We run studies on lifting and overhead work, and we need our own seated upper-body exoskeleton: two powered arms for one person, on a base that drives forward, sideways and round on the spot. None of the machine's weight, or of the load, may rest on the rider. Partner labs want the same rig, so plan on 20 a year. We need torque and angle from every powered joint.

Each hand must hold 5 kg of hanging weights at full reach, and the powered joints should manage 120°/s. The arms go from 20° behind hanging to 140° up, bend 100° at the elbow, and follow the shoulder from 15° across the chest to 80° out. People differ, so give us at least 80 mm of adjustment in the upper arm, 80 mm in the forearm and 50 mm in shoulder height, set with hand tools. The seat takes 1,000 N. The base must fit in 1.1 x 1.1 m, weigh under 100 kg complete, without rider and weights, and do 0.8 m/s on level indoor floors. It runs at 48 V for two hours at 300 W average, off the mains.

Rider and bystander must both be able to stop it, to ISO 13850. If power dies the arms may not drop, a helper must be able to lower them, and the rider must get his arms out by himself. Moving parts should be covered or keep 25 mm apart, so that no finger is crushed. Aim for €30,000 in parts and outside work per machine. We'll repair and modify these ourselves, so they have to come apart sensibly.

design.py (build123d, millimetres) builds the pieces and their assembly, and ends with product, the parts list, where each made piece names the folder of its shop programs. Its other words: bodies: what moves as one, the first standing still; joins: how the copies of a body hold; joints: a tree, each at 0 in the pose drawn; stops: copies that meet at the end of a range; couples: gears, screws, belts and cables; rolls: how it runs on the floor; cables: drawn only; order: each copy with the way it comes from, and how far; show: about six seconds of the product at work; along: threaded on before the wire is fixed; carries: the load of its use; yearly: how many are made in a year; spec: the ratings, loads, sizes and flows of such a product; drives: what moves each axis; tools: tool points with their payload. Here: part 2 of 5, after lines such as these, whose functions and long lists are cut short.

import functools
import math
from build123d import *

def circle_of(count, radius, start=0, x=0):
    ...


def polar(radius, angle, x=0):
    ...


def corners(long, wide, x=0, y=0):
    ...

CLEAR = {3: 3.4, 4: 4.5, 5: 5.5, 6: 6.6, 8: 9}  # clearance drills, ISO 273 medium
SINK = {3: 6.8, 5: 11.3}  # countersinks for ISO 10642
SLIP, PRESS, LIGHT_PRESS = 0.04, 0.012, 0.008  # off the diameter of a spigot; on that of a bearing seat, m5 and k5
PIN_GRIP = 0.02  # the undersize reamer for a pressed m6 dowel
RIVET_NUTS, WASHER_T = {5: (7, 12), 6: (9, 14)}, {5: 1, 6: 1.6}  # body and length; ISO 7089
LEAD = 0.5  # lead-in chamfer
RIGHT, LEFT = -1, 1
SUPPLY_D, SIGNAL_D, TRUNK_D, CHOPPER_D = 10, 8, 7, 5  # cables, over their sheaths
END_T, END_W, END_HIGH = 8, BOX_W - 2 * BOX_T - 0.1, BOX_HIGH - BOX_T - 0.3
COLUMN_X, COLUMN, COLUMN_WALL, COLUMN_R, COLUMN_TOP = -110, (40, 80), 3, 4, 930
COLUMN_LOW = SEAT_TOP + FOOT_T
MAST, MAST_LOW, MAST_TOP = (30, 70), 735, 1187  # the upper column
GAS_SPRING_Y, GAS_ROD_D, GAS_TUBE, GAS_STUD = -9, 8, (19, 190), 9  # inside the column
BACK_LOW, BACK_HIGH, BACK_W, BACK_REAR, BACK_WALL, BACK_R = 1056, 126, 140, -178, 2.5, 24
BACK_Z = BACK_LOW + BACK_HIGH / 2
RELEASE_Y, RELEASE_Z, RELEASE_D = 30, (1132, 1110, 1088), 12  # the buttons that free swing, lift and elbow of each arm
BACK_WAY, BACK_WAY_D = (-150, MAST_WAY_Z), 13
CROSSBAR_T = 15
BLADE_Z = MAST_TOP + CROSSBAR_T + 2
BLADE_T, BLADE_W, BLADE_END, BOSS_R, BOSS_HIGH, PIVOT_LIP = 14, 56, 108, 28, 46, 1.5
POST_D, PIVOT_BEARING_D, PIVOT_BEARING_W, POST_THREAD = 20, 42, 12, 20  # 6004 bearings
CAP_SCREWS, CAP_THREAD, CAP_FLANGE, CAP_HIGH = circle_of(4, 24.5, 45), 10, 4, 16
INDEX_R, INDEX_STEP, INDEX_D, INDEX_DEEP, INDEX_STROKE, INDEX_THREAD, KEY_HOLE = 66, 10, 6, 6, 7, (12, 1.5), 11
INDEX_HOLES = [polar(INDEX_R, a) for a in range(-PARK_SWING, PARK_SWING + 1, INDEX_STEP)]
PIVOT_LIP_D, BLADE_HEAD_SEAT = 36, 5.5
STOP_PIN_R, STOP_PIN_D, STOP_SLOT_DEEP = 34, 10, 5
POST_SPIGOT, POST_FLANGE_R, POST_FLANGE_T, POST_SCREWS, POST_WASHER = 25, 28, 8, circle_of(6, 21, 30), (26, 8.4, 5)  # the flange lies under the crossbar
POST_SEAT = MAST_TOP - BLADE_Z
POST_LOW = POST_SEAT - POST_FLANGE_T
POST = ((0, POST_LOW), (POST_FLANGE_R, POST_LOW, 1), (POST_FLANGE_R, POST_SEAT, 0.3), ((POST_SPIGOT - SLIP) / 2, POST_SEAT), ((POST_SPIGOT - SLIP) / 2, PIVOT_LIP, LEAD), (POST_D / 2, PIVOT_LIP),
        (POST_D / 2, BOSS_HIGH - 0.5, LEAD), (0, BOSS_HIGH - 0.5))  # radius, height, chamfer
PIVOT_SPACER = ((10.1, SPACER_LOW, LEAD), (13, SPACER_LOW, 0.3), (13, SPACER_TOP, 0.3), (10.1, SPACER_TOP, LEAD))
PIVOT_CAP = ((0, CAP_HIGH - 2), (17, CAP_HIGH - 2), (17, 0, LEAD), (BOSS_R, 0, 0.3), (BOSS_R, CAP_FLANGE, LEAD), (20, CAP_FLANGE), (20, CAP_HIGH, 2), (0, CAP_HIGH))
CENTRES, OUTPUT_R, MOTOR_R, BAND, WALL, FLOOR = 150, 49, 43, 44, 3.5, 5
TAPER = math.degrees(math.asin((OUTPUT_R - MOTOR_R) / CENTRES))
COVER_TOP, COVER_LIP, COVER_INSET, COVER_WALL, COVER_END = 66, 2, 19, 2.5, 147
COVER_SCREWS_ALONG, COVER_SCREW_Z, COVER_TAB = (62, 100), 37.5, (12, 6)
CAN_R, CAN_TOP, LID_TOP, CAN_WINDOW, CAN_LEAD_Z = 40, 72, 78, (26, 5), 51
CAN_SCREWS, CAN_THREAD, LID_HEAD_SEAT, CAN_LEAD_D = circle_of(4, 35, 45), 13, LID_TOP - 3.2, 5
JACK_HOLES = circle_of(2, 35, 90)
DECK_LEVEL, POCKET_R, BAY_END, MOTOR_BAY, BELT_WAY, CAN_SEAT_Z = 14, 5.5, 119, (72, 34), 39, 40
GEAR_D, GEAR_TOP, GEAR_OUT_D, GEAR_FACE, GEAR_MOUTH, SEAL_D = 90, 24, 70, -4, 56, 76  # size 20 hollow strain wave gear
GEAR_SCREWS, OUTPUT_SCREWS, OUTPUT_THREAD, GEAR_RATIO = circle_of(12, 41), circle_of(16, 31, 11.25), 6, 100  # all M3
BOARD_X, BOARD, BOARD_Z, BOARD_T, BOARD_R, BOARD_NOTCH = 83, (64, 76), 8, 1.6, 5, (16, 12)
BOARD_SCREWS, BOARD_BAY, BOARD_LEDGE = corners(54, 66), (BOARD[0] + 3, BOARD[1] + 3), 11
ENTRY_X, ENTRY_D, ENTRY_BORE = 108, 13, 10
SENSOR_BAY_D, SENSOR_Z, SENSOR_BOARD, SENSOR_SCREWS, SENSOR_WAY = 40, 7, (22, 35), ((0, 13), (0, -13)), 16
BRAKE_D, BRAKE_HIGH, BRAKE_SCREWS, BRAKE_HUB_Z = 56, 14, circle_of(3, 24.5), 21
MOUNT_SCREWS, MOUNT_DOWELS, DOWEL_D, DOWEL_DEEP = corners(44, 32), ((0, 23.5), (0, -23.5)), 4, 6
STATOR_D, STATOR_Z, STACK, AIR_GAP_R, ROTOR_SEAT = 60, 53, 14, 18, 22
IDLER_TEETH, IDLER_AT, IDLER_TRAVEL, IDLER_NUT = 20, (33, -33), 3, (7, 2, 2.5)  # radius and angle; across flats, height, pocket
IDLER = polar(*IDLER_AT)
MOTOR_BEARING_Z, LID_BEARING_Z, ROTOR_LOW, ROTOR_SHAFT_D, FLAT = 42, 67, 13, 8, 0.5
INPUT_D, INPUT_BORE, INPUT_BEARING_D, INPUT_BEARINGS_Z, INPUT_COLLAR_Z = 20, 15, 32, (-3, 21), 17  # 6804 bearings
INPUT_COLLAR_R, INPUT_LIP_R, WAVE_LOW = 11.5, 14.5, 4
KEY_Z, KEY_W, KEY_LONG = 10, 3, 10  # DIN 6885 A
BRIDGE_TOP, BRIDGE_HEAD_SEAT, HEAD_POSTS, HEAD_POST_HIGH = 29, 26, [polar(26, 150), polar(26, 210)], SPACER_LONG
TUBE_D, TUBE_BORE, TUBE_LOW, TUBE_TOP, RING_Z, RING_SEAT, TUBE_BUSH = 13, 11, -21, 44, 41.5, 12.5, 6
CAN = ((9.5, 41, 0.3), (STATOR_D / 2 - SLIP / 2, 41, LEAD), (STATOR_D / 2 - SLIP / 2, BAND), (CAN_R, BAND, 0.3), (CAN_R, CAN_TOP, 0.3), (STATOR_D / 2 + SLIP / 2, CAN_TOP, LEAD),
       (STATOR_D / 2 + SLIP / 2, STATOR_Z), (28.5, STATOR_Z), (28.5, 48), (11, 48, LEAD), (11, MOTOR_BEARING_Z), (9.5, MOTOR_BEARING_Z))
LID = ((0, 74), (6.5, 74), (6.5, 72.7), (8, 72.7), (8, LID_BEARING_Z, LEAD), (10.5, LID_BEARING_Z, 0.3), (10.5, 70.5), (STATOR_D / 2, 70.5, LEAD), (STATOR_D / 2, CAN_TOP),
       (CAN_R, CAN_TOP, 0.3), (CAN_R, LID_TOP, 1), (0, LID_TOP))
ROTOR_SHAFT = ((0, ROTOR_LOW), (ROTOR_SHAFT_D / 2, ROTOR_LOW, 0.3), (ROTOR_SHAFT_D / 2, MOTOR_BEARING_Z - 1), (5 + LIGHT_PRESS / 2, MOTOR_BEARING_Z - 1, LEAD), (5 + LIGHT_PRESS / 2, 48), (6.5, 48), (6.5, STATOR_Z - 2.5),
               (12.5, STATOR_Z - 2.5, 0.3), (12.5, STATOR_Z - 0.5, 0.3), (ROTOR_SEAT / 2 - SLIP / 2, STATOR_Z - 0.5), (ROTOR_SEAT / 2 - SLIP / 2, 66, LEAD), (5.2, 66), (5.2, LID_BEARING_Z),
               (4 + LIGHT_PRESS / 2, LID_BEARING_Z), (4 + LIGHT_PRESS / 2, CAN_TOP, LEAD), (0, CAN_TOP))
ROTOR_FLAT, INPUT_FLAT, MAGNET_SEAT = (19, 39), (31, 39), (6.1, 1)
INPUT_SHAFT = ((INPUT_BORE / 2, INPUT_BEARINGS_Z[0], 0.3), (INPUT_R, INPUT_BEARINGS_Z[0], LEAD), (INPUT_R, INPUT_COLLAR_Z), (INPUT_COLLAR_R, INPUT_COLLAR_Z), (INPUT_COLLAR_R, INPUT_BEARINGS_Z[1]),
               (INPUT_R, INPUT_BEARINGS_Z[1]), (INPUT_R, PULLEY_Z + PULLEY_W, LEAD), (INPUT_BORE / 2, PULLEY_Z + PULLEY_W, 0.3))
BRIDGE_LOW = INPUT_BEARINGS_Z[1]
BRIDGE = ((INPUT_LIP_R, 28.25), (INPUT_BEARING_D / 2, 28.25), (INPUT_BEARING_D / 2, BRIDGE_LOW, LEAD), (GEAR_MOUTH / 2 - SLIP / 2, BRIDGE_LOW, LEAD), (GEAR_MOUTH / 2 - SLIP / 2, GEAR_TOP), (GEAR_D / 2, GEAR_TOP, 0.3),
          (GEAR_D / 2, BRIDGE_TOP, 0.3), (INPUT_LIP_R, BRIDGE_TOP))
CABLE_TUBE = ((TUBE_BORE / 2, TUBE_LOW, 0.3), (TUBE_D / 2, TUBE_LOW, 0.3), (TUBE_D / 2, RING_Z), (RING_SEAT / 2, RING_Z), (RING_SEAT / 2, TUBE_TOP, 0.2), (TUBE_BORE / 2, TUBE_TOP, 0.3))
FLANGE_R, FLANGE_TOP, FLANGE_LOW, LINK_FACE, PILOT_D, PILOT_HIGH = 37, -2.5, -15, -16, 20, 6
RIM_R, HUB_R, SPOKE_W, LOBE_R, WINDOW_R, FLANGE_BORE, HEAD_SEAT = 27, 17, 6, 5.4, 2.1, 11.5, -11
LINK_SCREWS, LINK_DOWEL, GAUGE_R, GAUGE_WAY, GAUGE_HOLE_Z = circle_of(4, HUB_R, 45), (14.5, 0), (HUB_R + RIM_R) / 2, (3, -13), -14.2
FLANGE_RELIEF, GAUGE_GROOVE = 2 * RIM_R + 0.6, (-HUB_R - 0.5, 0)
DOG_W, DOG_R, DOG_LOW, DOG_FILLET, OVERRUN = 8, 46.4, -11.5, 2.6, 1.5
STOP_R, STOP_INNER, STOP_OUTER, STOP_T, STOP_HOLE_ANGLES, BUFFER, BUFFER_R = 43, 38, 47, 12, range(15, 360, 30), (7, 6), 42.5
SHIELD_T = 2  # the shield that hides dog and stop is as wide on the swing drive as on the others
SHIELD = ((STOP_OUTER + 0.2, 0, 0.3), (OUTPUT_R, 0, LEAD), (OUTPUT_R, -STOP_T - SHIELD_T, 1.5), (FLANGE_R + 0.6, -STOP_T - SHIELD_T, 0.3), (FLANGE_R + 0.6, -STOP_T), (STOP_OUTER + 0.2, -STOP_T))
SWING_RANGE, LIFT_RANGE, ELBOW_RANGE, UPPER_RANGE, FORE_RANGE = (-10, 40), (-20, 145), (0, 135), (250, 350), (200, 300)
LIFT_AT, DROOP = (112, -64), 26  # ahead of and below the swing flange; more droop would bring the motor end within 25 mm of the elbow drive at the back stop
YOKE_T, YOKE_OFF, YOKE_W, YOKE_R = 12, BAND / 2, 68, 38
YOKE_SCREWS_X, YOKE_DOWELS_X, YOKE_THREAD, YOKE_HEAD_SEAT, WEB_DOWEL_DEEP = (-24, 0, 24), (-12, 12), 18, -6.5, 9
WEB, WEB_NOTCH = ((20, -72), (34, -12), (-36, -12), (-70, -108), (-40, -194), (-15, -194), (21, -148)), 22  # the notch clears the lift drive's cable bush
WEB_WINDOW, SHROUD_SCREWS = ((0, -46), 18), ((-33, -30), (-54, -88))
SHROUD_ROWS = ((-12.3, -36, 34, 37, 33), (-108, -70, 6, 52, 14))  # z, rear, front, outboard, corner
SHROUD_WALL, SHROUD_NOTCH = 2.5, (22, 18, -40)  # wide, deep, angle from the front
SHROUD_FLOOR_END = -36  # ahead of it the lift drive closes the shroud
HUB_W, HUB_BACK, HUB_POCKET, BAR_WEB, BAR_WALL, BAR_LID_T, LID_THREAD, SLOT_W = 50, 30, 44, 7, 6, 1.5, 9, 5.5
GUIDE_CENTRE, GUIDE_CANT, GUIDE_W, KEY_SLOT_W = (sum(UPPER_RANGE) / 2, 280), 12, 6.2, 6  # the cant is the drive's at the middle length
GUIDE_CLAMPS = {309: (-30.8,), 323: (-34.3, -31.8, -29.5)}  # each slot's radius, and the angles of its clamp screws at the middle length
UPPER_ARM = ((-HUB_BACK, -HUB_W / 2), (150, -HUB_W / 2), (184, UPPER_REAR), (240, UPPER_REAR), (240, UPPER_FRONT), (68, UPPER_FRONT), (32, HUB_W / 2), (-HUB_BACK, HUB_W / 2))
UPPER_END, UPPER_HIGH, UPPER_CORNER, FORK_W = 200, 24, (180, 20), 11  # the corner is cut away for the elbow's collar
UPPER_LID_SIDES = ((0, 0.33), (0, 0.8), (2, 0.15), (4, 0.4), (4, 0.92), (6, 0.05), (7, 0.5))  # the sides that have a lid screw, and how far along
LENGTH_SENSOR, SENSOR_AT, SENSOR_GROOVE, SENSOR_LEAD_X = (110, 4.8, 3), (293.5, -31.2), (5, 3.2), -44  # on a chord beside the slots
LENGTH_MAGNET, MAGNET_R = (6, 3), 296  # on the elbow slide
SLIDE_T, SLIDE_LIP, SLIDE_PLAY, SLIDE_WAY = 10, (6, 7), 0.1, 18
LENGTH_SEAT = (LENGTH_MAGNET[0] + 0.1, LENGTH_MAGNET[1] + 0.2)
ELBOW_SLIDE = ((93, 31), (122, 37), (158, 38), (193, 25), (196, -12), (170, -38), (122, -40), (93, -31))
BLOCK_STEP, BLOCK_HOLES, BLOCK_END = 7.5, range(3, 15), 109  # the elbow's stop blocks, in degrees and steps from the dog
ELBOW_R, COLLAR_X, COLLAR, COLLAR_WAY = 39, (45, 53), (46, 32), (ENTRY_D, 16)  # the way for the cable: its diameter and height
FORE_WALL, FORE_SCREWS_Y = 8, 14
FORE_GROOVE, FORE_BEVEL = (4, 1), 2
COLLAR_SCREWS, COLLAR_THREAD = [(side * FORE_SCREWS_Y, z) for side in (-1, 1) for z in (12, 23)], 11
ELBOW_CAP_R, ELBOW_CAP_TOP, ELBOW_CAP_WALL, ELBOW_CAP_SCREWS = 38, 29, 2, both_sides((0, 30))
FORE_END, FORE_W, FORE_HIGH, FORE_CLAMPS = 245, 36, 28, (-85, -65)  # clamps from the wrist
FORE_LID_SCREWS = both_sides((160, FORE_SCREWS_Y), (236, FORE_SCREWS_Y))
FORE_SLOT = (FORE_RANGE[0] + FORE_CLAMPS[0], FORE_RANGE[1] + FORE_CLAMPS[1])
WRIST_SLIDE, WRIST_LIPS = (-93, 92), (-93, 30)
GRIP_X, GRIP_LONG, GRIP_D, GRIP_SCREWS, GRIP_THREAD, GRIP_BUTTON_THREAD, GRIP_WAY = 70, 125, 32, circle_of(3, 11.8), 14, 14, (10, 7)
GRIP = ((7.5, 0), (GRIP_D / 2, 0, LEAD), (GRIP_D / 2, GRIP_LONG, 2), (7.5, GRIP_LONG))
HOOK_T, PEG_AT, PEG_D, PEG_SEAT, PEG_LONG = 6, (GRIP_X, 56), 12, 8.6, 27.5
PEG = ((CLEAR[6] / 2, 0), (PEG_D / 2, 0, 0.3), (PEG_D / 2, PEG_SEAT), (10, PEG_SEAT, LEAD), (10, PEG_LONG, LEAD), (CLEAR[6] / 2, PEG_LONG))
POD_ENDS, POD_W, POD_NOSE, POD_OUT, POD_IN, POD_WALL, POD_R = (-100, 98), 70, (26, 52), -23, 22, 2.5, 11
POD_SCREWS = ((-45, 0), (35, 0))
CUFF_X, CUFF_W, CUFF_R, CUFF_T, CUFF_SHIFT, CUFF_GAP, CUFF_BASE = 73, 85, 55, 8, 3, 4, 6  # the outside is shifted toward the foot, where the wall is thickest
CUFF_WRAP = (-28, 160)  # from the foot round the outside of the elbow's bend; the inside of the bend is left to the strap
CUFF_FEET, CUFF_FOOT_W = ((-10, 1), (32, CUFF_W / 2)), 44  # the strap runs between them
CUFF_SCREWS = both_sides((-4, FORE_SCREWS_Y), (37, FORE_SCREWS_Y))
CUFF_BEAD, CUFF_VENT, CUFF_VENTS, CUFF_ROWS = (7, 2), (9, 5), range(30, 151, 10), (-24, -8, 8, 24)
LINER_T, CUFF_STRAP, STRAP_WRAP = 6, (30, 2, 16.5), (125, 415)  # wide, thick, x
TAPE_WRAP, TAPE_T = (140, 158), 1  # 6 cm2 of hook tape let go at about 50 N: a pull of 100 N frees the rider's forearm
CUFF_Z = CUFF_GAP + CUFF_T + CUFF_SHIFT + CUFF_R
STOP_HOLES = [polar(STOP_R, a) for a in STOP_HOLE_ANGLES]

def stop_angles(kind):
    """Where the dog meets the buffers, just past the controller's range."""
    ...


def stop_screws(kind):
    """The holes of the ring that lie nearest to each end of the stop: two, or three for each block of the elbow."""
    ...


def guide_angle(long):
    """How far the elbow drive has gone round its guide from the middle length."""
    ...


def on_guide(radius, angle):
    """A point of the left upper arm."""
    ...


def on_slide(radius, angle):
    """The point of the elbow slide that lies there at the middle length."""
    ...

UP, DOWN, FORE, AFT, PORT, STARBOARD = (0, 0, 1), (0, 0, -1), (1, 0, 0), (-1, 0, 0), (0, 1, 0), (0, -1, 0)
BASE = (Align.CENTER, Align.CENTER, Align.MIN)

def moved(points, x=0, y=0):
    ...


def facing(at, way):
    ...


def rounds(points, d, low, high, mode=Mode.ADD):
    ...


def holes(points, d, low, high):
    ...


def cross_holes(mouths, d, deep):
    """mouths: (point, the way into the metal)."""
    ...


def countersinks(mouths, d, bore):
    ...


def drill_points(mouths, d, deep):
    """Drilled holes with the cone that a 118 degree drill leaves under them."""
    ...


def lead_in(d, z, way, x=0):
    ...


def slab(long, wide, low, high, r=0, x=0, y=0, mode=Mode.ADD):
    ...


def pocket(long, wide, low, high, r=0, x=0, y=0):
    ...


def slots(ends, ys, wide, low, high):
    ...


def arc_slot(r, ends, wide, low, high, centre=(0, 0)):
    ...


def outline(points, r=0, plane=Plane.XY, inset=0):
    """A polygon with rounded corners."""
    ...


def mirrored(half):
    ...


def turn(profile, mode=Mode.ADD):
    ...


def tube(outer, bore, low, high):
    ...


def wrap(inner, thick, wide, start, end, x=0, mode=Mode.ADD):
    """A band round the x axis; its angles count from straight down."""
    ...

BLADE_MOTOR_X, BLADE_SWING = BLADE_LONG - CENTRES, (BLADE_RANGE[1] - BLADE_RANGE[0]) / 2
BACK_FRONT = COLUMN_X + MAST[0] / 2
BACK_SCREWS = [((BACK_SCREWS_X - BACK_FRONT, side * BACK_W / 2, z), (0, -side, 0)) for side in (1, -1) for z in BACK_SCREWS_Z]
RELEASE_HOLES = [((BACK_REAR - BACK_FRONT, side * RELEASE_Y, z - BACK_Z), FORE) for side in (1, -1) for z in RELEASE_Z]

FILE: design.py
def make_back_box():
    deep = BACK_FRONT - BACK_REAR
    with BuildPart() as part:
        for wall, mode in ((0, Mode.ADD), (BACK_WALL, Mode.SUBTRACT)):
            with BuildPart(mode=mode) as shell:
                Box(deep - wall, BACK_W - 2 * wall, BACK_HIGH - 2 * wall, align=(Align.MAX, Align.CENTER, Align.CENTER))
                fillet([e for e in shell.edges() if e.center().X < -1], BACK_R - 4 - wall)
        pocket(2 * MAST[0] + 1, MAST[1] + 1, -BACK_HIGH / 2, BACK_HIGH / 2, COLUMN_R)
        cross_holes(BACK_SCREWS, CLEAR[3] + 0.4, BACK_WALL)
        cross_holes([((BACK_WAY[0] - BACK_FRONT, -BACK_W / 2, BACK_WAY[1] - BACK_Z), PORT)], BACK_WAY_D, BACK_W)
        cross_holes(RELEASE_HOLES, RELEASE_D + 0.4, BACK_WALL)
    return part.part


# ---- Shoulder blade ----
def make_pivot_post():
    with BuildPart() as part:
        turn(POST)
        holes(POST_SCREWS, CLEAR[6], POST_LOW, POST_SEAT)
        holes([(0, 0)], 8, POST[-1][1] - POST_THREAD, POST[-1][1])
    return part.part


def make_pivot_spacer():
    with BuildPart() as part:
        turn(PIVOT_SPACER)
    return part.part


def make_pivot_cap():
    with BuildPart() as part:
        turn(PIVOT_CAP)
        holes(CAP_SCREWS, CLEAR[3], 0, CAP_FLANGE)
    return part.part


def make_blade_link():
    with BuildPart() as part:
        with BuildSketch() as plan:
            Rectangle(BLADE_END, BLADE_W, align=(Align.MIN, Align.CENTER))
            fillet(plan.vertices().group_by(Axis.X)[-1], 10)
        extrude(amount=BLADE_T)
        rounds([(0, 0)], 2 * BOSS_R, 0, BOSS_HIGH)
        holes([(0, 0)], PIVOT_LIP_D, 0, PIVOT_LIP)
        holes([(0, 0)], PIVOT_BEARING_D, PIVOT_LIP, BOSS_HIGH)
        lead_in(PIVOT_BEARING_D, BOSS_HIGH, DOWN)
        holes(CAP_SCREWS, 3, BOSS_HIGH - CAP_THREAD, BOSS_HIGH)
        holes(moved(MOUNT_SCREWS, BLADE_MOTOR_X), CLEAR[5], 0, BLADE_T)
        holes(moved(MOUNT_SCREWS, BLADE_MOTOR_X), 10, 0, BLADE_HEAD_SEAT)
        holes(moved(MOUNT_DOWELS, BLADE_MOTOR_X), DOWEL_D + SLIP, 0, BLADE_T)
        arc_slot(STOP_PIN_R, (-BLADE_SWING, BLADE_SWING), STOP_PIN_D + 0.4, 0, STOP_SLOT_DEEP)
        holes(INDEX_HOLES, INDEX_D, 0, BLADE_T)
    return part.part


# ---- Drive ----
def drive_outline(inset, z, big=OUTPUT_R, small=MOTOR_R):
    big, small, angle = big - inset, small - inset, 90 - math.degrees(math.asin((big - small) / CENTRES))
    with BuildSketch(Plane.XY.offset(z)) as plan:
        with BuildLine():
            ThreePointArc(polar(big, angle), (-big, 0), polar(big, -angle))
            Line(polar(big, -angle), polar(small, -angle, CENTRES))
            ThreePointArc(polar(small, -angle, CENTRES), (CENTRES + small, 0), polar(small, angle, CENTRES))
            Line(polar(small, angle, CENTRES), polar(big, angle))
        make_face()
    return plan.sketch


def on_flank(along, side, depth, z):
    """A point depth inside the flat flank of the drive, and the way inward."""
    out, run = Vector(*polar(1, side * (90 - TAPER))), Vector(*polar(1, -side * TAPER))
    return tuple(out * (OUTPUT_R - depth) + run * along + Vector(0, 0, z)), tuple(-out)


def cover_screws(depth):
    return [on_flank(along, side, depth, COVER_SCREW_Z) for side in (1, -1) for along in COVER_SCREWS_ALONG]


def make_drive_housing():
    with BuildSketch() as bay:
        add(drive_outline(WALL, 0))
        with Locations((BAY_END, 0)):
            Rectangle(CENTRES, CENTRES, align=(Align.MIN, Align.CENTER), mode=Mode.SUBTRACT)
        fillet(bay.vertices().group_by(Axis.X)[-1], POCKET_R)
    long, wide = BOARD_BAY
    with BuildPart() as part:
        extrude(drive_outline(0, 0), BAND)
        extrude(bay.sketch.moved(Pos(0, 0, DECK_LEVEL)), BAND - DECK_LEVEL, mode=Mode.SUBTRACT)
        holes([(0, 0)], GEAR_D, FLOOR, DECK_LEVEL)
        holes([(0, 0)], SEAL_D, 0, FLOOR)
        lead_in(SEAL_D, 0, UP)
        pocket(long, wide, BOARD_Z, DECK_LEVEL, POCKET_R + 0.5, BOARD_X)
        pocket(long, wide - 2 * BOARD_LEDGE, FLOOR, BOARD_Z, POCKET_R, BOARD_X)
        pocket(long - 2 * BOARD_LEDGE, wide, FLOOR, BOARD_Z, POCKET_R, BOARD_X)
        holes([(CENTRES, 0)], STATOR_D - 0.5, DECK_LEVEL, BAND)
        holes([(CENTRES, 0)], STATOR_D, CAN_SEAT_Z, BAND)
        pocket(MOTOR_BAY[0] + 10, MOTOR_BAY[1], DECK_LEVEL, BAND, POCKET_R + 0.5, CENTRES - 5)
        pocket(40, BELT_WAY, DECK_LEVEL, BAND, POCKET_R + 0.5, BAY_END + 5)
        pocket(MOTOR_BAY[1], MOTOR_BAY[0], DECK_LEVEL, BAND, POCKET_R + 0.5, CENTRES)
        holes([(CENTRES, 0)], SENSOR_BAY_D, SENSOR_Z, DECK_LEVEL)
        pocket(62, SENSOR_WAY, FLOOR, DECK_LEVEL, POCKET_R, CENTRES - 17)
        holes([(ENTRY_X, 0)], ENTRY_D, 0, FLOOR)
        holes(GEAR_SCREWS, 3, 0, FLOOR)
        holes(STOP_HOLES, 3, 0, FLOOR)
        holes(moved(BOARD_SCREWS, BOARD_X) + moved(SENSOR_SCREWS + tuple(BRAKE_SCREWS), CENTRES), 3, 0, DECK_LEVEL)
        holes(moved(MOUNT_SCREWS, CENTRES), 5, 0, DECK_LEVEL)
        holes(moved(MOUNT_DOWELS, CENTRES), DOWEL_D - PIN_GRIP, 0, DECK_LEVEL)
        holes(moved(CAN_SCREWS, CENTRES), 3, BAND - CAN_THREAD, BAND)
        cross_holes(cover_screws(0), CLEAR[3], WALL)
        countersinks(cover_screws(0), SINK[3], CLEAR[3])
    return part.part


def make_drive_cover():
    slant = COVER_WALL * math.hypot(1, COVER_INSET / (COVER_TOP - BAND - COVER_LIP)) + 0.5
    with BuildPart() as room:
        loft([drive_outline(slant, BAND), drive_outline(slant, BAND + COVER_LIP), drive_outline(slant + COVER_INSET - 2.5, COVER_TOP - COVER_WALL)], ruled=True)
        holes([(CENTRES, 0)], 2 * CAN_R + 1 + 2 * COVER_WALL, BAND, COVER_TOP)
        pocket(CENTRES, CENTRES, BAND, COVER_TOP, 0, COVER_END - 16 + CENTRES / 2)
    with BuildPart() as part:
        loft([drive_outline(0, BAND), drive_outline(0, BAND + COVER_LIP), drive_outline(COVER_INSET, COVER_TOP)], ruled=True)
        fillet(part.edges().group_by(Axis.Z)[-1], 4)
        holes([(CENTRES, 0)], 2 * CAN_R + 1, BAND, COVER_TOP)
        pocket(CENTRES, CENTRES, BAND, COVER_TOP, 0, COVER_END + CENTRES / 2)
        add(room.part, mode=Mode.SUBTRACT)
        pocket(12, 8, BAND, CAN_LEAD_Z + 4, 0, CENTRES - CAN_R - 2)  # motor leads
        for at, way in cover_screws(WALL + 0.1):
            with BuildSketch(Plane(origin=at, x_dir=UP, z_dir=way)):
                with Locations((2, 0)):
                    RectangleRounded(16, COVER_TAB[0], 2)
            extrude(amount=COVER_TAB[1])
            with Locations(Plane(origin=at, x_dir=UP, z_dir=way) * Pos(11.5, 0, 1)):
                Box(3, COVER_TAB[0], COVER_TAB[1] - 1, align=BASE)
        cross_holes(cover_screws(WALL + 0.1), 4, COVER_TAB[1])
    return part.part


CAN_LEAD = [((-CAN_R, 0, CAN_LEAD_Z), FORE)]


def make_motor_can():
    with BuildPart() as part:
        turn(CAN)
        holes(CAN_SCREWS, CLEAR[3], BAND, CAN_TOP)
        pocket(30, CAN_WINDOW[0], CAN_TOP - CAN_WINDOW[1], CAN_TOP, 0, -CAN_R + 5)
        cross_holes(CAN_LEAD, CAN_LEAD_D, 14)
    return part.part


def make_motor_lid():
    with BuildPart() as part:
        turn(LID)
        holes(CAN_SCREWS, CLEAR[3], CAN_TOP, LID_TOP)
        holes(CAN_SCREWS, 6, LID_HEAD_SEAT, LID_TOP)
        holes(JACK_HOLES, 3, CAN_TOP, LID_TOP)
    return part.part


def make_rotor_shaft():
    with BuildPart() as part:
        turn(ROTOR_SHAFT)
        holes([(0, 0)], MAGNET_SEAT[0], ROTOR_LOW, ROTOR_LOW + MAGNET_SEAT[1])
        pocket(2, ROTOR_SHAFT_D, *ROTOR_FLAT, 0, ROTOR_SHAFT_D / 2 - FLAT + 1)
    return part.part


def key_outline(x):
    with BuildSketch(Plane.YZ.offset(x)) as plan:
        with Locations((0, KEY_Z)):
            SlotOverall(KEY_LONG, KEY_W, 90)
    return plan.sketch


def make_input_shaft():
    with BuildPart() as part:
        turn(INPUT_SHAFT)
        pocket(2, INPUT_D, *INPUT_FLAT, 0, INPUT_D / 2 - FLAT + 1)
        extrude(key_outline(INPUT_D / 2 - KEY_W / 2), KEY_W, mode=Mode.SUBTRACT)
    return part.part


def idler_slot(long, wide, z):
    """Square to the radius: toward the motor the idler slackens the belt."""
    with BuildSketch(Plane.XY.offset(z)) as plan:
        with Locations(IDLER):
            SlotCenterToCenter(long, wide, IDLER_AT[1] + 90)
    return plan.sketch


def make_gear_bridge():
    with BuildPart() as part:
        turn(BRIDGE)
        holes(GEAR_SCREWS, CLEAR[3], GEAR_TOP, BRIDGE_TOP)
        holes(GEAR_SCREWS, 6, BRIDGE_HEAD_SEAT, BRIDGE_TOP)
        holes(HEAD_POSTS, 3, BRIDGE_LOW, BRIDGE_TOP)
        extrude(idler_slot(2 * IDLER_TRAVEL, CLEAR[4], GEAR_TOP), BRIDGE_TOP - GEAR_TOP, mode=Mode.SUBTRACT)
        extrude(idler_slot(2 * IDLER_TRAVEL + 1, IDLER_NUT[0] + 0.2, GEAR_TOP), IDLER_NUT[2], mode=Mode.SUBTRACT)
    return part.part


TUBE_LEAD = [((-TUBE_D / 2, 0, GAUGE_HOLE_Z), FORE)]
TUBE_SCREW = [((0, PILOT_D / 2, LINK_FACE - PILOT_HIGH / 2), STARBOARD)]


def make_cable_tube():
    with BuildPart() as part:
        turn(CABLE_TUBE)
        cross_holes(TUBE_LEAD, GAUGE_WAY[0], TUBE_D / 2)
    return part.part


def hub_outline(z):
    with BuildSketch(Plane.XY.offset(z)) as plan:
        Circle(HUB_R)
        with Locations(*LINK_SCREWS):
            Circle(LOBE_R)
        fillet([v for v in plan.vertices() if abs(math.hypot(v.X, v.Y) - HUB_R) < 0.01 and abs(v.Y) > 1], WINDOW_R)
    return plan.sketch


def make_torque_flange():
    """The rim is screwed to the gear and the hub to the link; four spokes carry the torque between them."""
    pilot_end = LINK_FACE - PILOT_HIGH
    with BuildSketch(Plane.XY.offset(FLANGE_LOW)) as windows:
        Circle(RIM_R)
        add(hub_outline(0), mode=Mode.SUBTRACT)
        with PolarLocations(0, 4):
            Rectangle(RIM_R, SPOKE_W, align=(Align.MIN, Align.CENTER), mode=Mode.SUBTRACT)
        fillet([v for v in windows.vertices() if abs(min(abs(v.X), abs(v.Y)) - SPOKE_W / 2) < 0.01], WINDOW_R)
    with BuildPart() as part:
        rounds([(0, 0)], 2 * FLANGE_R, FLANGE_LOW, DOG_LOW)
        with BuildSketch(Plane.XY.offset(DOG_LOW)) as plan:
            Circle(FLANGE_R)
            Rectangle(DOG_R, DOG_W, align=(Align.MIN, Align.CENTER))
            fillet(plan.vertices().group_by(Axis.X)[-1], 1)
            fillet([v for v in plan.vertices() if abs(math.hypot(v.X, v.Y) - FLANGE_R) < 0.01 and abs(v.Y) > 1], DOG_FILLET)
        extrude(amount=FLANGE_TOP - DOG_LOW)
        holes([(0, 0)], GEAR_OUT_D + SLIP, GEAR_FACE, FLANGE_TOP)
        lead_in(GEAR_OUT_D + SLIP, FLANGE_TOP, DOWN)
        holes([(0, 0)], FLANGE_RELIEF, GEAR_FACE - 1, GEAR_FACE)
        extrude(windows.sketch, FLANGE_TOP - FLANGE_LOW, mode=Mode.SUBTRACT)
        extrude(hub_outline(LINK_FACE), FLANGE_LOW - LINK_FACE)
        rounds([(0, 0)], PILOT_D - SLIP, pilot_end, LINK_FACE)
        chamfer(part.edges().group_by(Axis.Z)[0], LEAD)
        holes([(0, 0)], FLANGE_BORE, pilot_end, TUBE_LOW)
        holes([(0, 0)], TUBE_D + SLIP, TUBE_LOW, GEAR_FACE)
        slots(GAUGE_GROOVE, (0,), GAUGE_WAY[0], pilot_end, GAUGE_WAY[1])
        cross_holes(TUBE_SCREW, 3, PILOT_D / 2)
        holes(LINK_SCREWS, 6, LINK_FACE, GEAR_FACE)
        holes([LINK_DOWEL], DOWEL_D - PIN_GRIP, LINK_FACE, GEAR_FACE)
        holes(OUTPUT_SCREWS, CLEAR[3], FLANGE_LOW, GEAR_FACE)
        holes(OUTPUT_SCREWS, 6, FLANGE_LOW, HEAD_SEAT)
    return part.part


def make_stop_shield():
    """Shuts in the dog and its stop, so that no finger gets between them."""
    with BuildPart() as part:
        turn(SHIELD)
        holes(STOP_HOLES, CLEAR[3], -STOP_T - SHIELD_T, -STOP_T)
        countersinks([((x, y, -STOP_T - SHIELD_T), UP) for x, y in STOP_HOLES], SINK[3], CLEAR[3])
    return part.part


def stop_arc(kind):
    """Fills the sector that the dog must not enter; turned over, it serves the other arm."""
    first, last = stop_angles(kind)
    with BuildSketch() as plan:
        Circle(STOP_OUTER)
        Circle(STOP_INNER, mode=Mode.SUBTRACT)
        Polygon((0, 0), *[polar(2 * DOG_R, first + (last - first) * k / 4) for k in range(5)], align=None, mode=Mode.SUBTRACT)
        with Locations(Rot(0, 0, first), Rot(0, 0, last)):
            Rectangle(2 * DOG_R, DOG_W + 2 * BUFFER[1], align=(Align.MIN, Align.CENTER), mode=Mode.SUBTRACT)
    extrude(plan.sketch, STOP_T)
    holes(stop_screws(kind), CLEAR[3], 0, STOP_T)


def make_swing_stop():
    with BuildPart() as part:
        stop_arc("Swing")
    return part.part


def make_lift_stop():
    with BuildPart() as part:
        stop_arc("Lift")
    return part.part


BLOCK_SCREWS = [polar(STOP_R, k * BLOCK_STEP - OVERRUN) for k in BLOCK_HOLES]


def make_elbow_stop():
    """One block for each end. To take up the drive's cant, the one at the straight end is set a hole further for each of the lengths 330, 295 and 260 that the upper arm is under."""
    with BuildPart() as part:
        revolve(outline(corners(STOP_OUTER - STOP_INNER, STOP_T, (STOP_OUTER + STOP_INNER) / 2, STOP_T / 2), plane=Plane.XZ), Axis.Z, BLOCK_END)
        pocket(2 * OUTPUT_R, DOG_W + 2 * BUFFER[1], 0, STOP_T)
        holes(BLOCK_SCREWS, CLEAR[3], 0, STOP_T)
    return part.part


def make_driver_board():
    with BuildPart() as part:
        slab(*BOARD, 0, BOARD_T, BOARD_R)
        pocket(2 * BOARD_NOTCH[0], BOARD_NOTCH[1], 0, BOARD_T, 4, BOARD[0] / 2)
        holes(BOARD_SCREWS, 3.2, 0, BOARD_T)
    return part.part


def make_encoder_board():
    with BuildPart() as part:
        slab(*SENSOR_BOARD, 0, BOARD_T, 5)
        holes(SENSOR_SCREWS, 3.2, 0, BOARD_T)
    return part.part


# ---- Yoke: x forward, the swing axis through the origin ----
YOKE_EDGE_Y = YOKE_OFF + YOKE_T / 2


def on_lift_drive(points):
    """Points of the lift drive's inner face, as x and z of the yoke."""
    c, s = polar(1, 180 + DROOP)
    return [(LIFT_AT[0] + x * c - y * s, LIFT_AT[1] + x * s + y * c) for x, y in points]


def make_yoke_flange():
    with BuildPart() as part:
        with BuildSketch(Plane.XY.offset(-YOKE_T)) as plan:
            Circle(YOKE_R)
            Rectangle(YOKE_W, YOKE_OFF + YOKE_T + 2, align=(Align.CENTER, Align.MIN))
            with Locations((0, YOKE_OFF + YOKE_T + 2)):
                Rectangle(YOKE_W, 10, align=(Align.CENTER, Align.MIN), mode=Mode.SUBTRACT)
            fillet([v for v in plan.vertices() if v.Y > 1], 6.5)
        extrude(amount=YOKE_T)
        holes([(0, 0)], PILOT_D, -YOKE_T, 0)
        lead_in(PILOT_D, 0, DOWN)
        holes(LINK_SCREWS, CLEAR[6], -YOKE_T, 0)
        holes(circle_of(2, LINK_DOWEL[0]), DOWEL_D + SLIP, -YOKE_T, 0)  # one for each arm
        holes([(x, YOKE_EDGE_Y) for x in YOKE_SCREWS_X], CLEAR[6], -YOKE_T, 0)
        holes([(x, YOKE_EDGE_Y) for x in YOKE_SCREWS_X], 11, YOKE_HEAD_SEAT, 0)
        holes([(x, YOKE_EDGE_Y) for x in YOKE_DOWELS_X], DOWEL_D + SLIP, -YOKE_T, 0)
    return part.part


WEB_TAPPED = [((x, -YOKE_T, YOKE_T / 2), STARBOARD) for x in YOKE_SCREWS_X]
WEB_DOWELS = [((x, -YOKE_T, YOKE_T / 2), STARBOARD) for x in YOKE_DOWELS_X]


def make_yoke_web():
    """A flat plate that serves on either side."""
    entry = on_lift_drive([(ENTRY_X, 0)])[0]
    with BuildPart() as part:
        with BuildSketch() as plan:
            add(outline(WEB))
            fillet([v for v in plan.vertices() if v.Y < -YOKE_T - 1], 16)
            with Locations(entry):
                Circle(WEB_NOTCH / 2, mode=Mode.SUBTRACT)
            fillet(plan.vertices().sort_by_distance((*entry, 0))[:2], 4)
        extrude(amount=YOKE_T)
        holes(on_lift_drive(moved(MOUNT_SCREWS, CENTRES)), CLEAR[5], 0, YOKE_T)
        holes(on_lift_drive(moved(MOUNT_DOWELS, CENTRES)), DOWEL_D + SLIP, 0, YOKE_T)
        holes([WEB_WINDOW[0]], WEB_WINDOW[1], 0, YOKE_T)
        holes(SHROUD_SCREWS, CLEAR[3], 0, YOKE_T)
        cross_holes(WEB_TAPPED, 6, YOKE_THREAD)
        cross_holes(WEB_DOWELS, DOWEL_D - PIN_GRIP, WEB_DOWEL_DEEP)
        drill_points(WEB_DOWELS, DOWEL_D - 0.2, WEB_DOWEL_DEEP + 0.5)
    return part.part


def shroud_row(row, wall, z):
    _, rear, front, outboard, corner = row
    with BuildSketch(Plane.XY.offset(z)) as plan:
        with Locations(((rear + front) / 2, YOKE_OFF + wall)):
            Rectangle(front - rear - 2 * wall, outboard + YOKE_OFF, align=(Align.CENTER, Align.MAX))
        fillet(plan.vertices().group_by(Axis.Y)[0], corner - wall)
    return plan.sketch


def lift_drive_place(side):
    return Plane(origin=(LIFT_AT[0], -side * YOKE_OFF, LIFT_AT[1]), x_dir=(polar(1, 180 + DROOP)[0], 0, polar(1, 180 + DROOP)[1]), z_dir=(0, side, 0)).location


@functools.cache
def make_right_shroud():
    top, low = SHROUD_ROWS
    with BuildPart() as drive:
        loft([drive_outline(-1, -5), drive_outline(-1, BAND + COVER_LIP + 1), drive_outline(COVER_INSET - 1, COVER_TOP + 1), drive_outline(COVER_INSET - 1, LID_TOP + 5)], ruled=True)
        rounds([(CENTRES, 0)], 2 * CAN_R + 2, BAND, LID_TOP + 5)
    with BuildPart() as part:
        loft([shroud_row(top, 0, top[0]), shroud_row(low, 0, low[0])], ruled=True)
        loft([shroud_row(top, SHROUD_WALL, top[0]), shroud_row(low, SHROUD_WALL, low[0] + SHROUD_WALL)], ruled=True, mode=Mode.SUBTRACT)
        with Locations(*[facing((x, YOKE_OFF, z), STARBOARD) for x, z in SHROUD_SCREWS]):
            Cylinder(8, 10, align=BASE)
        add(lift_drive_place(RIGHT) * drive.part, mode=Mode.SUBTRACT)
        pocket(-2 * SHROUD_FLOOR_END, 2 * low[3] + 2, low[0], low[0] + SHROUD_WALL + 0.5)
        cross_holes([((x, YOKE_OFF, z), STARBOARD) for x, z in SHROUD_SCREWS], 4, 10)
        wide, deep, angle = SHROUD_NOTCH
        extrude(outline(((-wide / 2, top[0]), (wide / 2, top[0]), (0, top[0] - deep)), plane=Plane.YZ.rotated((0, 0, angle))), 2 * YOKE_R, mode=Mode.SUBTRACT)
    return part.part


def make_left_shroud():
    with BuildPart() as part:
        add(mirror(make_right_shroud(), Plane.XZ, mode=Mode.PRIVATE))
    return part.part


# ---- Arm bars: x along the arm, z toward the rider ----
GUIDE_SWING = guide_angle(UPPER_RANGE[1])
ELBOW_CLAMPS = [on_slide(r, a) for r, angles in GUIDE_CLAMPS.items() for a in angles]
MAGNET_AT = on_slide(MAGNET_R, SENSOR_AT[1])
*SENSOR_ENDS, SENSOR_HOLE = moved([polar(x, SENSOR_AT[1]) for x in (-LENGTH_SENSOR[0] / 2, LENGTH_SENSOR[0] / 2, SENSOR_LEAD_X)], *on_guide(*SENSOR_AT))

def in_upper_wall(k, share):
    start, end = Vector(UPPER_ARM[k]), Vector(UPPER_ARM[(k + 1) % len(UPPER_ARM)])
    return tuple(start + (end - start) * share + (end - start).normalized().rotate(Axis.Z, 90) * BAR_WALL / 2)[:2]


UPPER_LID_SCREWS = [in_upper_wall(*side) for side in UPPER_LID_SIDES]


def upper_arm_outline():
    with BuildSketch() as plan:
        add(outline(UPPER_ARM, 10))
        with Locations((UPPER_END, -HUB_W), UPPER_CORNER):
            Rectangle(2 * HUB_W, 2 * HUB_W, align=Align.MIN, mode=Mode.SUBTRACT)
        fillet([v for v in plan.vertices() if v.X > UPPER_END - 0.1 or (v.X > UPPER_CORNER[0] - 0.1 and v.Y > 0)], 1.5)
    return plan.sketch


def guide_slots(wide, high):
    for r, angles in GUIDE_CLAMPS.items():
        arc_slot(r, (min(angles) - GUIDE_SWING - 90, max(angles) + GUIDE_SWING - 90), wide, 0, high, GUIDE_CENTRE)


@functools.cache
def make_left_upper_arm_bar():
    """A tray in which the trunk's slack lies; the trunk leaves by the fork."""
    entry = Vector(polar(ENTRY_X, 180 - GUIDE_CANT - GUIDE_SWING, UPPER_RANGE[0])) - Vector(GUIDE_CENTRE)
    fork_end = math.degrees(math.atan2(entry.Y, entry.X))
    with BuildPart() as part:
        extrude(upper_arm_outline(), UPPER_HIGH)
        extrude(outline(UPPER_ARM, 5, Plane.XY.offset(BAR_WEB), BAR_WALL), UPPER_HIGH, mode=Mode.SUBTRACT)
        pocket(HUB_POCKET, HUB_POCKET, BAR_WEB, UPPER_HIGH, 5)
        holes([(0, 0)], PILOT_D, 0, BAR_WEB)
        lead_in(PILOT_D, 0, UP)
        holes(LINK_SCREWS, CLEAR[6], 0, BAR_WEB)
        holes([LINK_DOWEL], DOWEL_D + SLIP, 0, BAR_WEB)
        holes(UPPER_LID_SCREWS, 3, UPPER_HIGH - LID_THREAD, UPPER_HIGH)
        guide_slots(GUIDE_W, BAR_WEB)
        arc_slot(entry.length, (fork_end, fork_end + 2 * GUIDE_SWING), FORK_W, 0, BAR_WEB, GUIDE_CENTRE)
        with BuildSketch() as groove:
            SlotArc(Edge.make_line(*SENSOR_ENDS), SENSOR_GROOVE[0])
        extrude(groove.sketch, SENSOR_GROOVE[1], mode=Mode.SUBTRACT)
        holes([SENSOR_HOLE], SENSOR_GROOVE[0], 0, BAR_WEB)
    return part.part


def make_right_upper_arm_bar():
    left = make_left_upper_arm_bar()
    with BuildPart() as part:
        add(mirror(left, Plane.XZ, mode=Mode.PRIVATE))
    return part.part


def make_upper_arm_lid():
    with BuildPart() as part:
        extrude(upper_arm_outline(), BAR_LID_T)
        holes(UPPER_LID_SCREWS, CLEAR[3], 0, BAR_LID_T)
        guide_slots(KEY_SLOT_W, BAR_LID_T)  # for the key
    return part.part


def slide_lips(ends, bar_wide, low):
    for side in (1, -1):
        slab(ends[1] - ends[0], SLIDE_LIP[0] - SLIDE_PLAY / 2, low, low + SLIDE_LIP[1], 2, sum(ends) / 2, side * (bar_wide + SLIDE_PLAY / 2 + SLIDE_LIP[0]) / 2)


def both_faces(points):
    return [((x, y, z), way) for x, y in points for z, way in ((0, UP), (SLIDE_T, DOWN))]


def make_elbow_slide():
    """x runs from the elbow toward the motor; turned over, it serves the right arm."""
    with BuildPart() as part:
        extrude(outline(ELBOW_SLIDE, 8), SLIDE_T)
        holes([(ENTRY_X, 0)], SLIDE_WAY, 0, SLIDE_T)
        holes(moved(MOUNT_SCREWS, CENTRES), CLEAR[5], 0, SLIDE_T)
        countersinks(both_faces(moved(MOUNT_SCREWS, CENTRES)), SINK[5], CLEAR[5])
        holes(moved(MOUNT_DOWELS, CENTRES), DOWEL_D + SLIP, 0, SLIDE_T)
        holes(ELBOW_CLAMPS, 6, 0, SLIDE_T)
        cross_holes(both_faces([MAGNET_AT]), *LENGTH_SEAT)
    return part.part


def elbow_outline(r, end, inset=0, z=0):
    """A disc on the elbow's axis that runs out into the collar."""
    with BuildSketch(Plane.XY.offset(z)) as plan:
        Circle(r - inset)
        Rectangle(end, COLLAR[0] - 2 * inset, align=(Align.MIN, Align.CENTER))
        fillet([v for v in plan.vertices() if 1 < v.X < end - 1 and abs(v.Y) > 1], 8 + inset)
    return plan.sketch


COLLAR_HOLES = [((COLLAR_X[1], y, z), AFT) for y, z in COLLAR_SCREWS]
COLLAR_CABLE_HOLE = [((COLLAR_X[1], 0, COLLAR_WAY[1]), AFT)]
FORE_END_HOLES = [((COLLAR_X[1], y, z), FORE) for y, z in COLLAR_SCREWS]
FORE_LONG, FORE_MIDDLE = FORE_END - COLLAR_X[1], (FORE_END + COLLAR_X[1]) / 2


def make_elbow_bracket():
    thick = COLLAR_X[1] - COLLAR_X[0]
    with BuildPart() as part:
        extrude(elbow_outline(ELBOW_R, COLLAR_X[1]), BAR_WEB)
        slab(thick, COLLAR[0], BAR_WEB, COLLAR[1], 0, sum(COLLAR_X) / 2)
        holes([(0, 0)], PILOT_D, 0, BAR_WEB)
        lead_in(PILOT_D, 0, UP)
        holes(LINK_SCREWS, CLEAR[6], 0, BAR_WEB)
        holes([LINK_DOWEL], DOWEL_D + SLIP, 0, BAR_WEB)
        holes(ELBOW_CAP_SCREWS, 3, 0, BAR_WEB)
        cross_holes(COLLAR_HOLES, CLEAR[4], thick)
        cross_holes(COLLAR_CABLE_HOLE, COLLAR_WAY[0], thick)
    return part.part


def make_elbow_cap():
    end = COLLAR_X[0] - 0.3
    with BuildPart() as part:
        extrude(elbow_outline(ELBOW_CAP_R, end, 0, BAR_WEB), ELBOW_CAP_TOP - BAR_WEB)
        chamfer([e for e in part.edges().group_by(Axis.Z)[-1] if e.center().X < end - 0.1], 1.5)
        extrude(elbow_outline(ELBOW_CAP_R, end + 1, ELBOW_CAP_WALL, BAR_WEB), ELBOW_CAP_TOP - BAR_WEB - ELBOW_CAP_WALL, mode=Mode.SUBTRACT)
        rounds(ELBOW_CAP_SCREWS, 10.5, BAR_WEB, ELBOW_CAP_TOP - 1.8)
        holes(ELBOW_CAP_SCREWS, CLEAR[3], BAR_WEB, ELBOW_CAP_TOP)
        holes(ELBOW_CAP_SCREWS, 7, BAR_WEB + 4, ELBOW_CAP_TOP)
    return part.part


def make_forearm_bar():
    with BuildPart() as part:
        slab(FORE_LONG, FORE_W, 0, FORE_HIGH, 0, FORE_MIDDLE)
        chamfer(part.edges().filter_by(Axis.X).group_by(Axis.Z)[0], FORE_BEVEL)
        pocket(FORE_LONG, FORE_W - 2 * FORE_WALL, BAR_WEB, FORE_HIGH, 0, FORE_MIDDLE)
        slots(FORE_SLOT, (0,), SLOT_W, 0, BAR_WEB)
        pocket(FORE_LONG, FORE_GROOVE[0], 0, FORE_GROOVE[1], 0, FORE_MIDDLE)
        holes(FORE_LID_SCREWS, 3, FORE_HIGH - LID_THREAD, FORE_HIGH)
        holes(moved(CUFF_SCREWS, CUFF_X), 4, FORE_HIGH - COLLAR_THREAD, FORE_HIGH)
        cross_holes(FORE_END_HOLES, 4, COLLAR_THREAD)
    return part.part


def make_forearm_lid():
    with BuildPart() as part:
        slab(FORE_LONG - 0.6, FORE_W, 0, BAR_LID_T, 1, FORE_MIDDLE)
        holes(FORE_LID_SCREWS, CLEAR[3], 0, BAR_LID_T)
        holes(moved(CUFF_SCREWS, CUFF_X), CLEAR[4], 0, BAR_LID_T)
        slots(FORE_SLOT, (0,), KEY_SLOT_W, 0, BAR_LID_T)  # for the key
    return part.part


def make_wrist_slide():
    """The wrist is the origin."""
    with BuildPart() as part:
        slab(WRIST_SLIDE[1] - WRIST_SLIDE[0], FORE_W + 2 * SLIDE_LIP[0], -SLIDE_T, 0, 2, sum(WRIST_SLIDE) / 2)
        slide_lips(WRIST_LIPS, FORE_W, 0)
        holes([(x, 0) for x in FORE_CLAMPS], 5, -SLIDE_T, 0)
        holes(POD_SCREWS, 3, -SLIDE_T, 0)
        holes(moved(GRIP_SCREWS, GRIP_X), CLEAR[4], -SLIDE_T, 0)
    return part.part


def make_load_bracket():
    with BuildPart() as part:
        extrude(outline(((GRIP_X - 20, -19), (GRIP_X + 20, -19), (GRIP_X + 20, 30), (GRIP_X + 11, PEG_AT[1] + 12), (GRIP_X - 11, PEG_AT[1] + 12), (GRIP_X - 20, 30)), 10), HOOK_T)
        holes(moved(GRIP_SCREWS, GRIP_X), CLEAR[4], 0, HOOK_T)
        holes([PEG_AT], CLEAR[6], 0, HOOK_T)
    return part.part


def make_load_peg():
    with BuildPart() as part:
        turn(PEG)
    return part.part


GRIP_LEAD = [((-GRIP_D / 2, 0, GRIP_WAY[0]), FORE)]


def make_hand_grip():
    with BuildPart() as part:
        turn(GRIP)
        holes([(0, 0)], 16, GRIP_LONG - GRIP_BUTTON_THREAD, GRIP_LONG)  # M16x1 for the stop button
        holes(GRIP_SCREWS, 4, 0, GRIP_THREAD)
        cross_holes(GRIP_LEAD, GRIP_WAY[1], GRIP_D / 2 - 5)
    return part.part


def make_wrist_pod():
    near, far = POD_ENDS
    plan = mirrored(((near, POD_NOSE[1] / 2 + 2), (near + POD_NOSE[0], POD_W / 2), (far, POD_W / 2)))
    with BuildPart() as part:
        for wall, mode in ((0, Mode.ADD), (POD_WALL, Mode.SUBTRACT)):
            with BuildPart(mode=mode) as shell:
                extrude(outline(plan, POD_R + 2 - wall, Plane.XY.offset(POD_OUT + wall), wall), POD_IN - POD_OUT - wall)
                fillet(shell.edges().group_by(Axis.Z)[0], POD_R - 2 - wall)
        pocket(20, FORE_W + 2, -1, POD_IN, 0, near)
        pocket(44, POD_W, -0.5, POD_IN, 0, GRIP_X)
        rounds(POD_SCREWS, 12, POD_OUT + 1, -SLIDE_T)
        holes(POD_SCREWS, CLEAR[3], POD_OUT, -SLIDE_T)
        holes(POD_SCREWS, 7, POD_OUT, -SLIDE_T - 4)
    return part.part


def make_right_cuff_shell():
    """The forearm lies along the x axis, and the elbow bends toward -y."""
    outer, (start, end), (strap_w, _, strap_x) = CUFF_R + CUFF_T, CUFF_WRAP, CUFF_STRAP
    vents = [(a, x) for a in CUFF_VENTS for x in CUFF_ROWS if a < TAPE_WRAP[0] or x < 0]
    with BuildPart() as tape_seat:
        wrap(outer - TAPE_T, 2 * TAPE_T, strap_w + 1, TAPE_WRAP[0] - 0.5, end + 5, strap_x)
    with BuildPart() as part:
        with Locations(Pos(0, 0, -CUFF_SHIFT) * Rot(0, 90, 0)):
            Cylinder(outer, CUFF_W)
            with Locations(*[(0, 0, side * (CUFF_W - CUFF_BEAD[0]) / 2) for side in (1, -1)]):
                Cylinder(outer + CUFF_BEAD[1], CUFF_BEAD[0])
        wrap(CUFF_R, 2 * CUFF_T, CUFF_W, start, end, mode=Mode.INTERSECT)
        for near, far in CUFF_FEET:
            slab(far - near, CUFF_FOOT_W, -CUFF_Z, -CUFF_R - 1, 0, (near + far) / 2)
        with BuildSketch(*[Plane(Rot(a, 0, 0) * Pos(x, 0, -CUFF_R - 2 * CUFF_T)) for a, x in vents]):
            SlotOverall(*CUFF_VENT)
        extrude(amount=3 * CUFF_T, mode=Mode.SUBTRACT)
        add(Pos(0, 0, -CUFF_SHIFT) * tape_seat.part, mode=Mode.SUBTRACT)
        holes(CUFF_SCREWS, CLEAR[4], -CUFF_Z, -CUFF_R + 6)
        holes(CUFF_SCREWS, 8, -CUFF_Z + CUFF_BASE, -CUFF_R + 6)
    return part.part


def make_left_cuff_shell():
    right = make_right_cuff_shell()
    with BuildPart() as part:
        add(mirror(right, Plane.XZ, mode=Mode.PRIVATE))
    return part.part


def make_cuff_liner():
    with BuildPart() as part:
        wrap(CUFF_R - LINER_T, LINER_T, CUFF_W, *CUFF_WRAP)
    return part.part


def make_cuff_strap():
    with BuildPart() as part:
        wrap(CUFF_R + CUFF_T, CUFF_STRAP[1], CUFF_STRAP[0], *STRAP_WRAP)
    return part.part


def make_hook_tape():
    with BuildPart() as part:
        wrap(CUFF_R + CUFF_T - TAPE_T, TAPE_T, CUFF_STRAP[0], *TAPE_WRAP)
    return part.part


# ---- Standard parts ----
HEADS = {"Cap": {3: (5.5, 3), 4: (7, 4), 5: (8.5, 5), 6: (10, 6), 8: (13, 8)}, "Button": {3: (5.7, 1.65), 4: (7.6, 2.2), 5: (9.5, 2.75), 6: (10.5, 3.3)}, "Countersunk": {3: (6.7, 1.86), 5: (11.2, 3.1)}}
STANDARDS = {"Cap": "ISO4762", "Button": "ISO7380", "Countersunk": "ISO10642", "Set": "ISO4026"}
BEARINGS = {"6804": (20, 23.8, 32, 7), "6900": (10, 13.8, 22, 6), "688": (8, 10.6, 16, 5), "6004": (20, 27, 42, 12)}  # bore, inner ring, outside, width
GLANDS = {16: (19, 10.6, 25, SIGNAL_D + 0.6), 20: (24, 13.2, 28, SUPPLY_D + 0.6)}  # across flats, radius and height of the cap, bore


def make_screw(kind, d, long):
    head, high = HEADS[kind][d] if kind in HEADS else (d, 0)
    shank = ((0, -long), (d / 2, -long, d / 10))
    top = high if kind in ("Cap", "Button") else 0
    with BuildPart() as part:
        turn({"Cap": (*shank, (d / 2, 0), (head / 2, 0), (head / 2, high, d / 10), (0, high)),
              "Button": (*shank, (d / 2, 0), (head / 2, 0), (head / 2, high * 0.2), (head * 0.4, high * 0.7), (head * 0.25, high), (0, high)),
              "Countersunk": (*shank, (d / 2, -high), (head / 2, 0), (0, 0)),
              "Set": (*shank, (d / 2, 0), (0, 0))}[kind])
        with BuildSketch(Plane.XY.offset(top)):
            RegularPolygon(d * (0.4 if kind == "Cap" else 0.28), 6, major_radius=False)
        extrude(amount=-d * 0.4, mode=Mode.SUBTRACT)
    return part.part


def make_ring(outer, bore, high):
    with BuildPart() as part:
        tube(outer, bore, 0, high)
    return part.part


def race(name, play):
    _, ring, _, wide = BEARINGS[name]
    r = ring / 2 + play
    return (r, 0), (r, wide / 3 - play), (r + 0.8, wide / 3 - play), (r + 0.8, 2 * wide / 3 + play), (r, 2 * wide / 3 + play), (r, wide)


def make_inner_ring(name):
    bore, _, _, wide = BEARINGS[name]
    with BuildPart() as part:
        turn(((bore / 2, 0, 0.3), *race(name, 0), (bore / 2, wide, 0.3)))
    return part.part


def make_outer_ring(name):
    _, _, outer, wide = BEARINGS[name]
    with BuildPart() as part:
        turn(((outer / 2, 0, 0.3), *race(name, 0.02), (outer / 2, wide, 0.3)))
    return part.part


def make_pin(d, long):
    with BuildPart() as part:
        turn(((0, 0), (d / 2, 0, d / 15), (d / 2, long, d / 15), (0, long)))
    return part.part


def make_insert():
    with BuildPart() as part:
        tube(4, 3, -4, 0)
    return part.part


def make_rivet_nut(d):
    with BuildPart() as part:
        tube(RIVET_NUTS[d][0], d, -RIVET_NUTS[d][1], 0)
    return part.part


def make_nut(d, flats, high, collar=0):
    """collar: the height of a lock nut's nylon ring."""
    with BuildPart() as part:
        with BuildSketch():
            RegularPolygon(flats / 2, 6, major_radius=False)
        extrude(amount=high)
        if collar:
            turn(((0, high), (0.47 * flats, high), (0.4 * flats, high + collar), (0, high + collar)))
        holes([(0, 0)], d, 0, high + collar)
    return part.part


def make_gland(d):
    flats, cap, high, bore = GLANDS[d]
    with BuildPart() as part:
        with BuildSketch():
            RegularPolygon(flats / 2, 6, major_radius=False)
        extrude(amount=3.5)
        turn(((0, -END_T), (d / 2, -END_T), (d / 2, 0), (d / 2 - 0.4, 0), (d / 2 - 0.4, 5.5), (cap, 5.5), (cap, high, 3), (0, high)))
        holes([(0, 0)], bore, -END_T, high)
    return part.part


def make_grommet(hole, bore, wall):
    rim = hole / 2 + 1.5
    with BuildPart() as part:
        turn(((bore / 2, -1.5), (rim, -1.5, 0.5), (rim, 0), (hole / 2, 0), (hole / 2, wall), (rim, wall), (rim, wall + 1.5, 0.5), (bore / 2, wall + 1.5)))
    return part.part


def make_cable_bush(hole, bore, wall):
    with BuildPart() as part:
        turn(((bore / 2, -1.5), (hole / 2 + 2, -1.5, 0.5), (hole / 2 + 2, 0), (hole / 2 + 0.02, 0), (hole / 2 + 0.02, wall + 1, 0.5), (bore / 2, wall + 1)))
    return part.part


def make_plunger_body():
    """z = 0 on the crossbar's underside; its spring and sensor are inside."""
    with BuildPart() as part:
        with BuildSketch():
            RegularPolygon(7, 6, major_radius=False)
        extrude(amount=-6)
        rounds([(0, 0)], INDEX_THREAD[0], -9, CROSSBAR_T - 1)
        holes([(0, 0)], INDEX_D, -9, CROSSBAR_T)
        holes([(0, 0)], 8.6, 8 - INDEX_STROKE, 10)
    return part.part


def make_plunger_pin():
    r, tip = (INDEX_D - SLIP) / 2, BLADE_Z - MAST_TOP + INDEX_DEEP
    with BuildPart() as part:
        turn(((0, tip), (r, tip, LEAD), (r, 10), (4.25, 10), (4.25, 8), (r, 8), (r, -9), (7, -9), (7, -19), (12.5, -22), (12.5, -28, 2), (0, -28)))
    return part.part


def make_gas_spring_tube():
    with BuildPart() as part:
        rounds([(0, 0)], GAS_TUBE[0], MAST_TOP - GAS_TUBE[1], MAST_TOP)
        holes([(0, 0)], GAS_ROD_D + 0.1, MAST_TOP - GAS_TUBE[1], MAST_TOP - 20)
        holes([(0, 0)], 6, MAST_TOP - 13, MAST_TOP)
    return part.part


def make_gas_spring_rod():
    with BuildPart() as part:
        rounds([(0, 0)], GAS_ROD_D, COLUMN_LOW, MAST_TOP - GAS_TUBE[1] / 2)
        rounds([(0, 0)], 6, COLUMN_LOW - GAS_STUD, COLUMN_LOW)
    return part.part


def make_star_knob(d, long, outer):
    with BuildPart() as part:
        turn(((0, -long), (d / 2, -long, 0.5), (d / 2, 0), (d, 0), (d, 12), (outer / 2, 14), (outer / 2, 26, 2), (0, 26)))
        holes(circle_of(6, outer / 2 + 2), outer / 3, 12, 26)
    return part.part


def make_shaft_key():
    with BuildPart() as part:
        extrude(key_outline(INPUT_D / 2 - KEY_W / 2), KEY_W)
    return part.part


def make_gear_case():
    """Flexspline flange and the outer ring of the crossed roller bearing."""
    r = GEAR_OUT_D / 2 + 0.05
    with BuildPart() as part:
        turn(((r, FLOOR), (GEAR_D / 2 - SLIP / 2, FLOOR, LEAD), (GEAR_D / 2 - SLIP / 2, GEAR_TOP), (GEAR_MOUTH / 2, GEAR_TOP), (GEAR_MOUTH / 2, 21), (r, 21), (r, 15.05), (r + 3, 15.05), (r + 3, 8.95), (r, 8.95)))
        holes(GEAR_SCREWS, CLEAR[3], FLOOR, GEAR_TOP)
    return part.part


def make_gear_output():
    r, seat = GEAR_OUT_D / 2, INPUT_BEARINGS_Z[0]
    with BuildPart() as part:
        turn(((INPUT_LIP_R, GEAR_FACE), (r, GEAR_FACE, LEAD), (r, 9), (r + 3, 9), (r + 3, 15), (r, 15), (r, 20.5), (26, 20.5), (26, WAVE_LOW), (INPUT_BEARING_D / 2, WAVE_LOW, LEAD),
              (INPUT_BEARING_D / 2, seat), (INPUT_LIP_R, seat)))
        holes(OUTPUT_SCREWS, 3, GEAR_FACE, GEAR_FACE + OUTPUT_THREAD)
    return part.part


def make_wave_generator():
    with BuildPart() as part:
        turn(((INPUT_D / 2, WAVE_LOW), (INPUT_COLLAR_R, WAVE_LOW), (INPUT_COLLAR_R, 6), (25.6, 6, 1), (25.6, 15), (15, 15), (15, INPUT_COLLAR_Z), (INPUT_D / 2, INPUT_COLLAR_Z, LEAD)))
        pocket(4, KEY_W, WAVE_LOW, INPUT_COLLAR_Z, 0, INPUT_D / 2 - 0.3)
    return part.part


def make_lip_seal():
    with BuildPart() as part:
        turn(((GEAR_OUT_D / 2 - 0.4, 3.5), (36.5, 1.5), (35.8, 0.5), (SEAL_D / 2 + 0.05, 0.5), (SEAL_D / 2 + 0.05, 4.5, 0.3), (GEAR_OUT_D / 2 + 0.3, 4.5)))
    return part.part


def make_stator():
    with BuildPart() as part:
        tube(STATOR_D, 2 * AIR_GAP_R + 1, STATOR_Z, STATOR_Z + STACK)
        tube(STATOR_D - 6, 2 * AIR_GAP_R + 4, STATOR_Z - 3, STATOR_Z + STACK + 3)
    return part.part
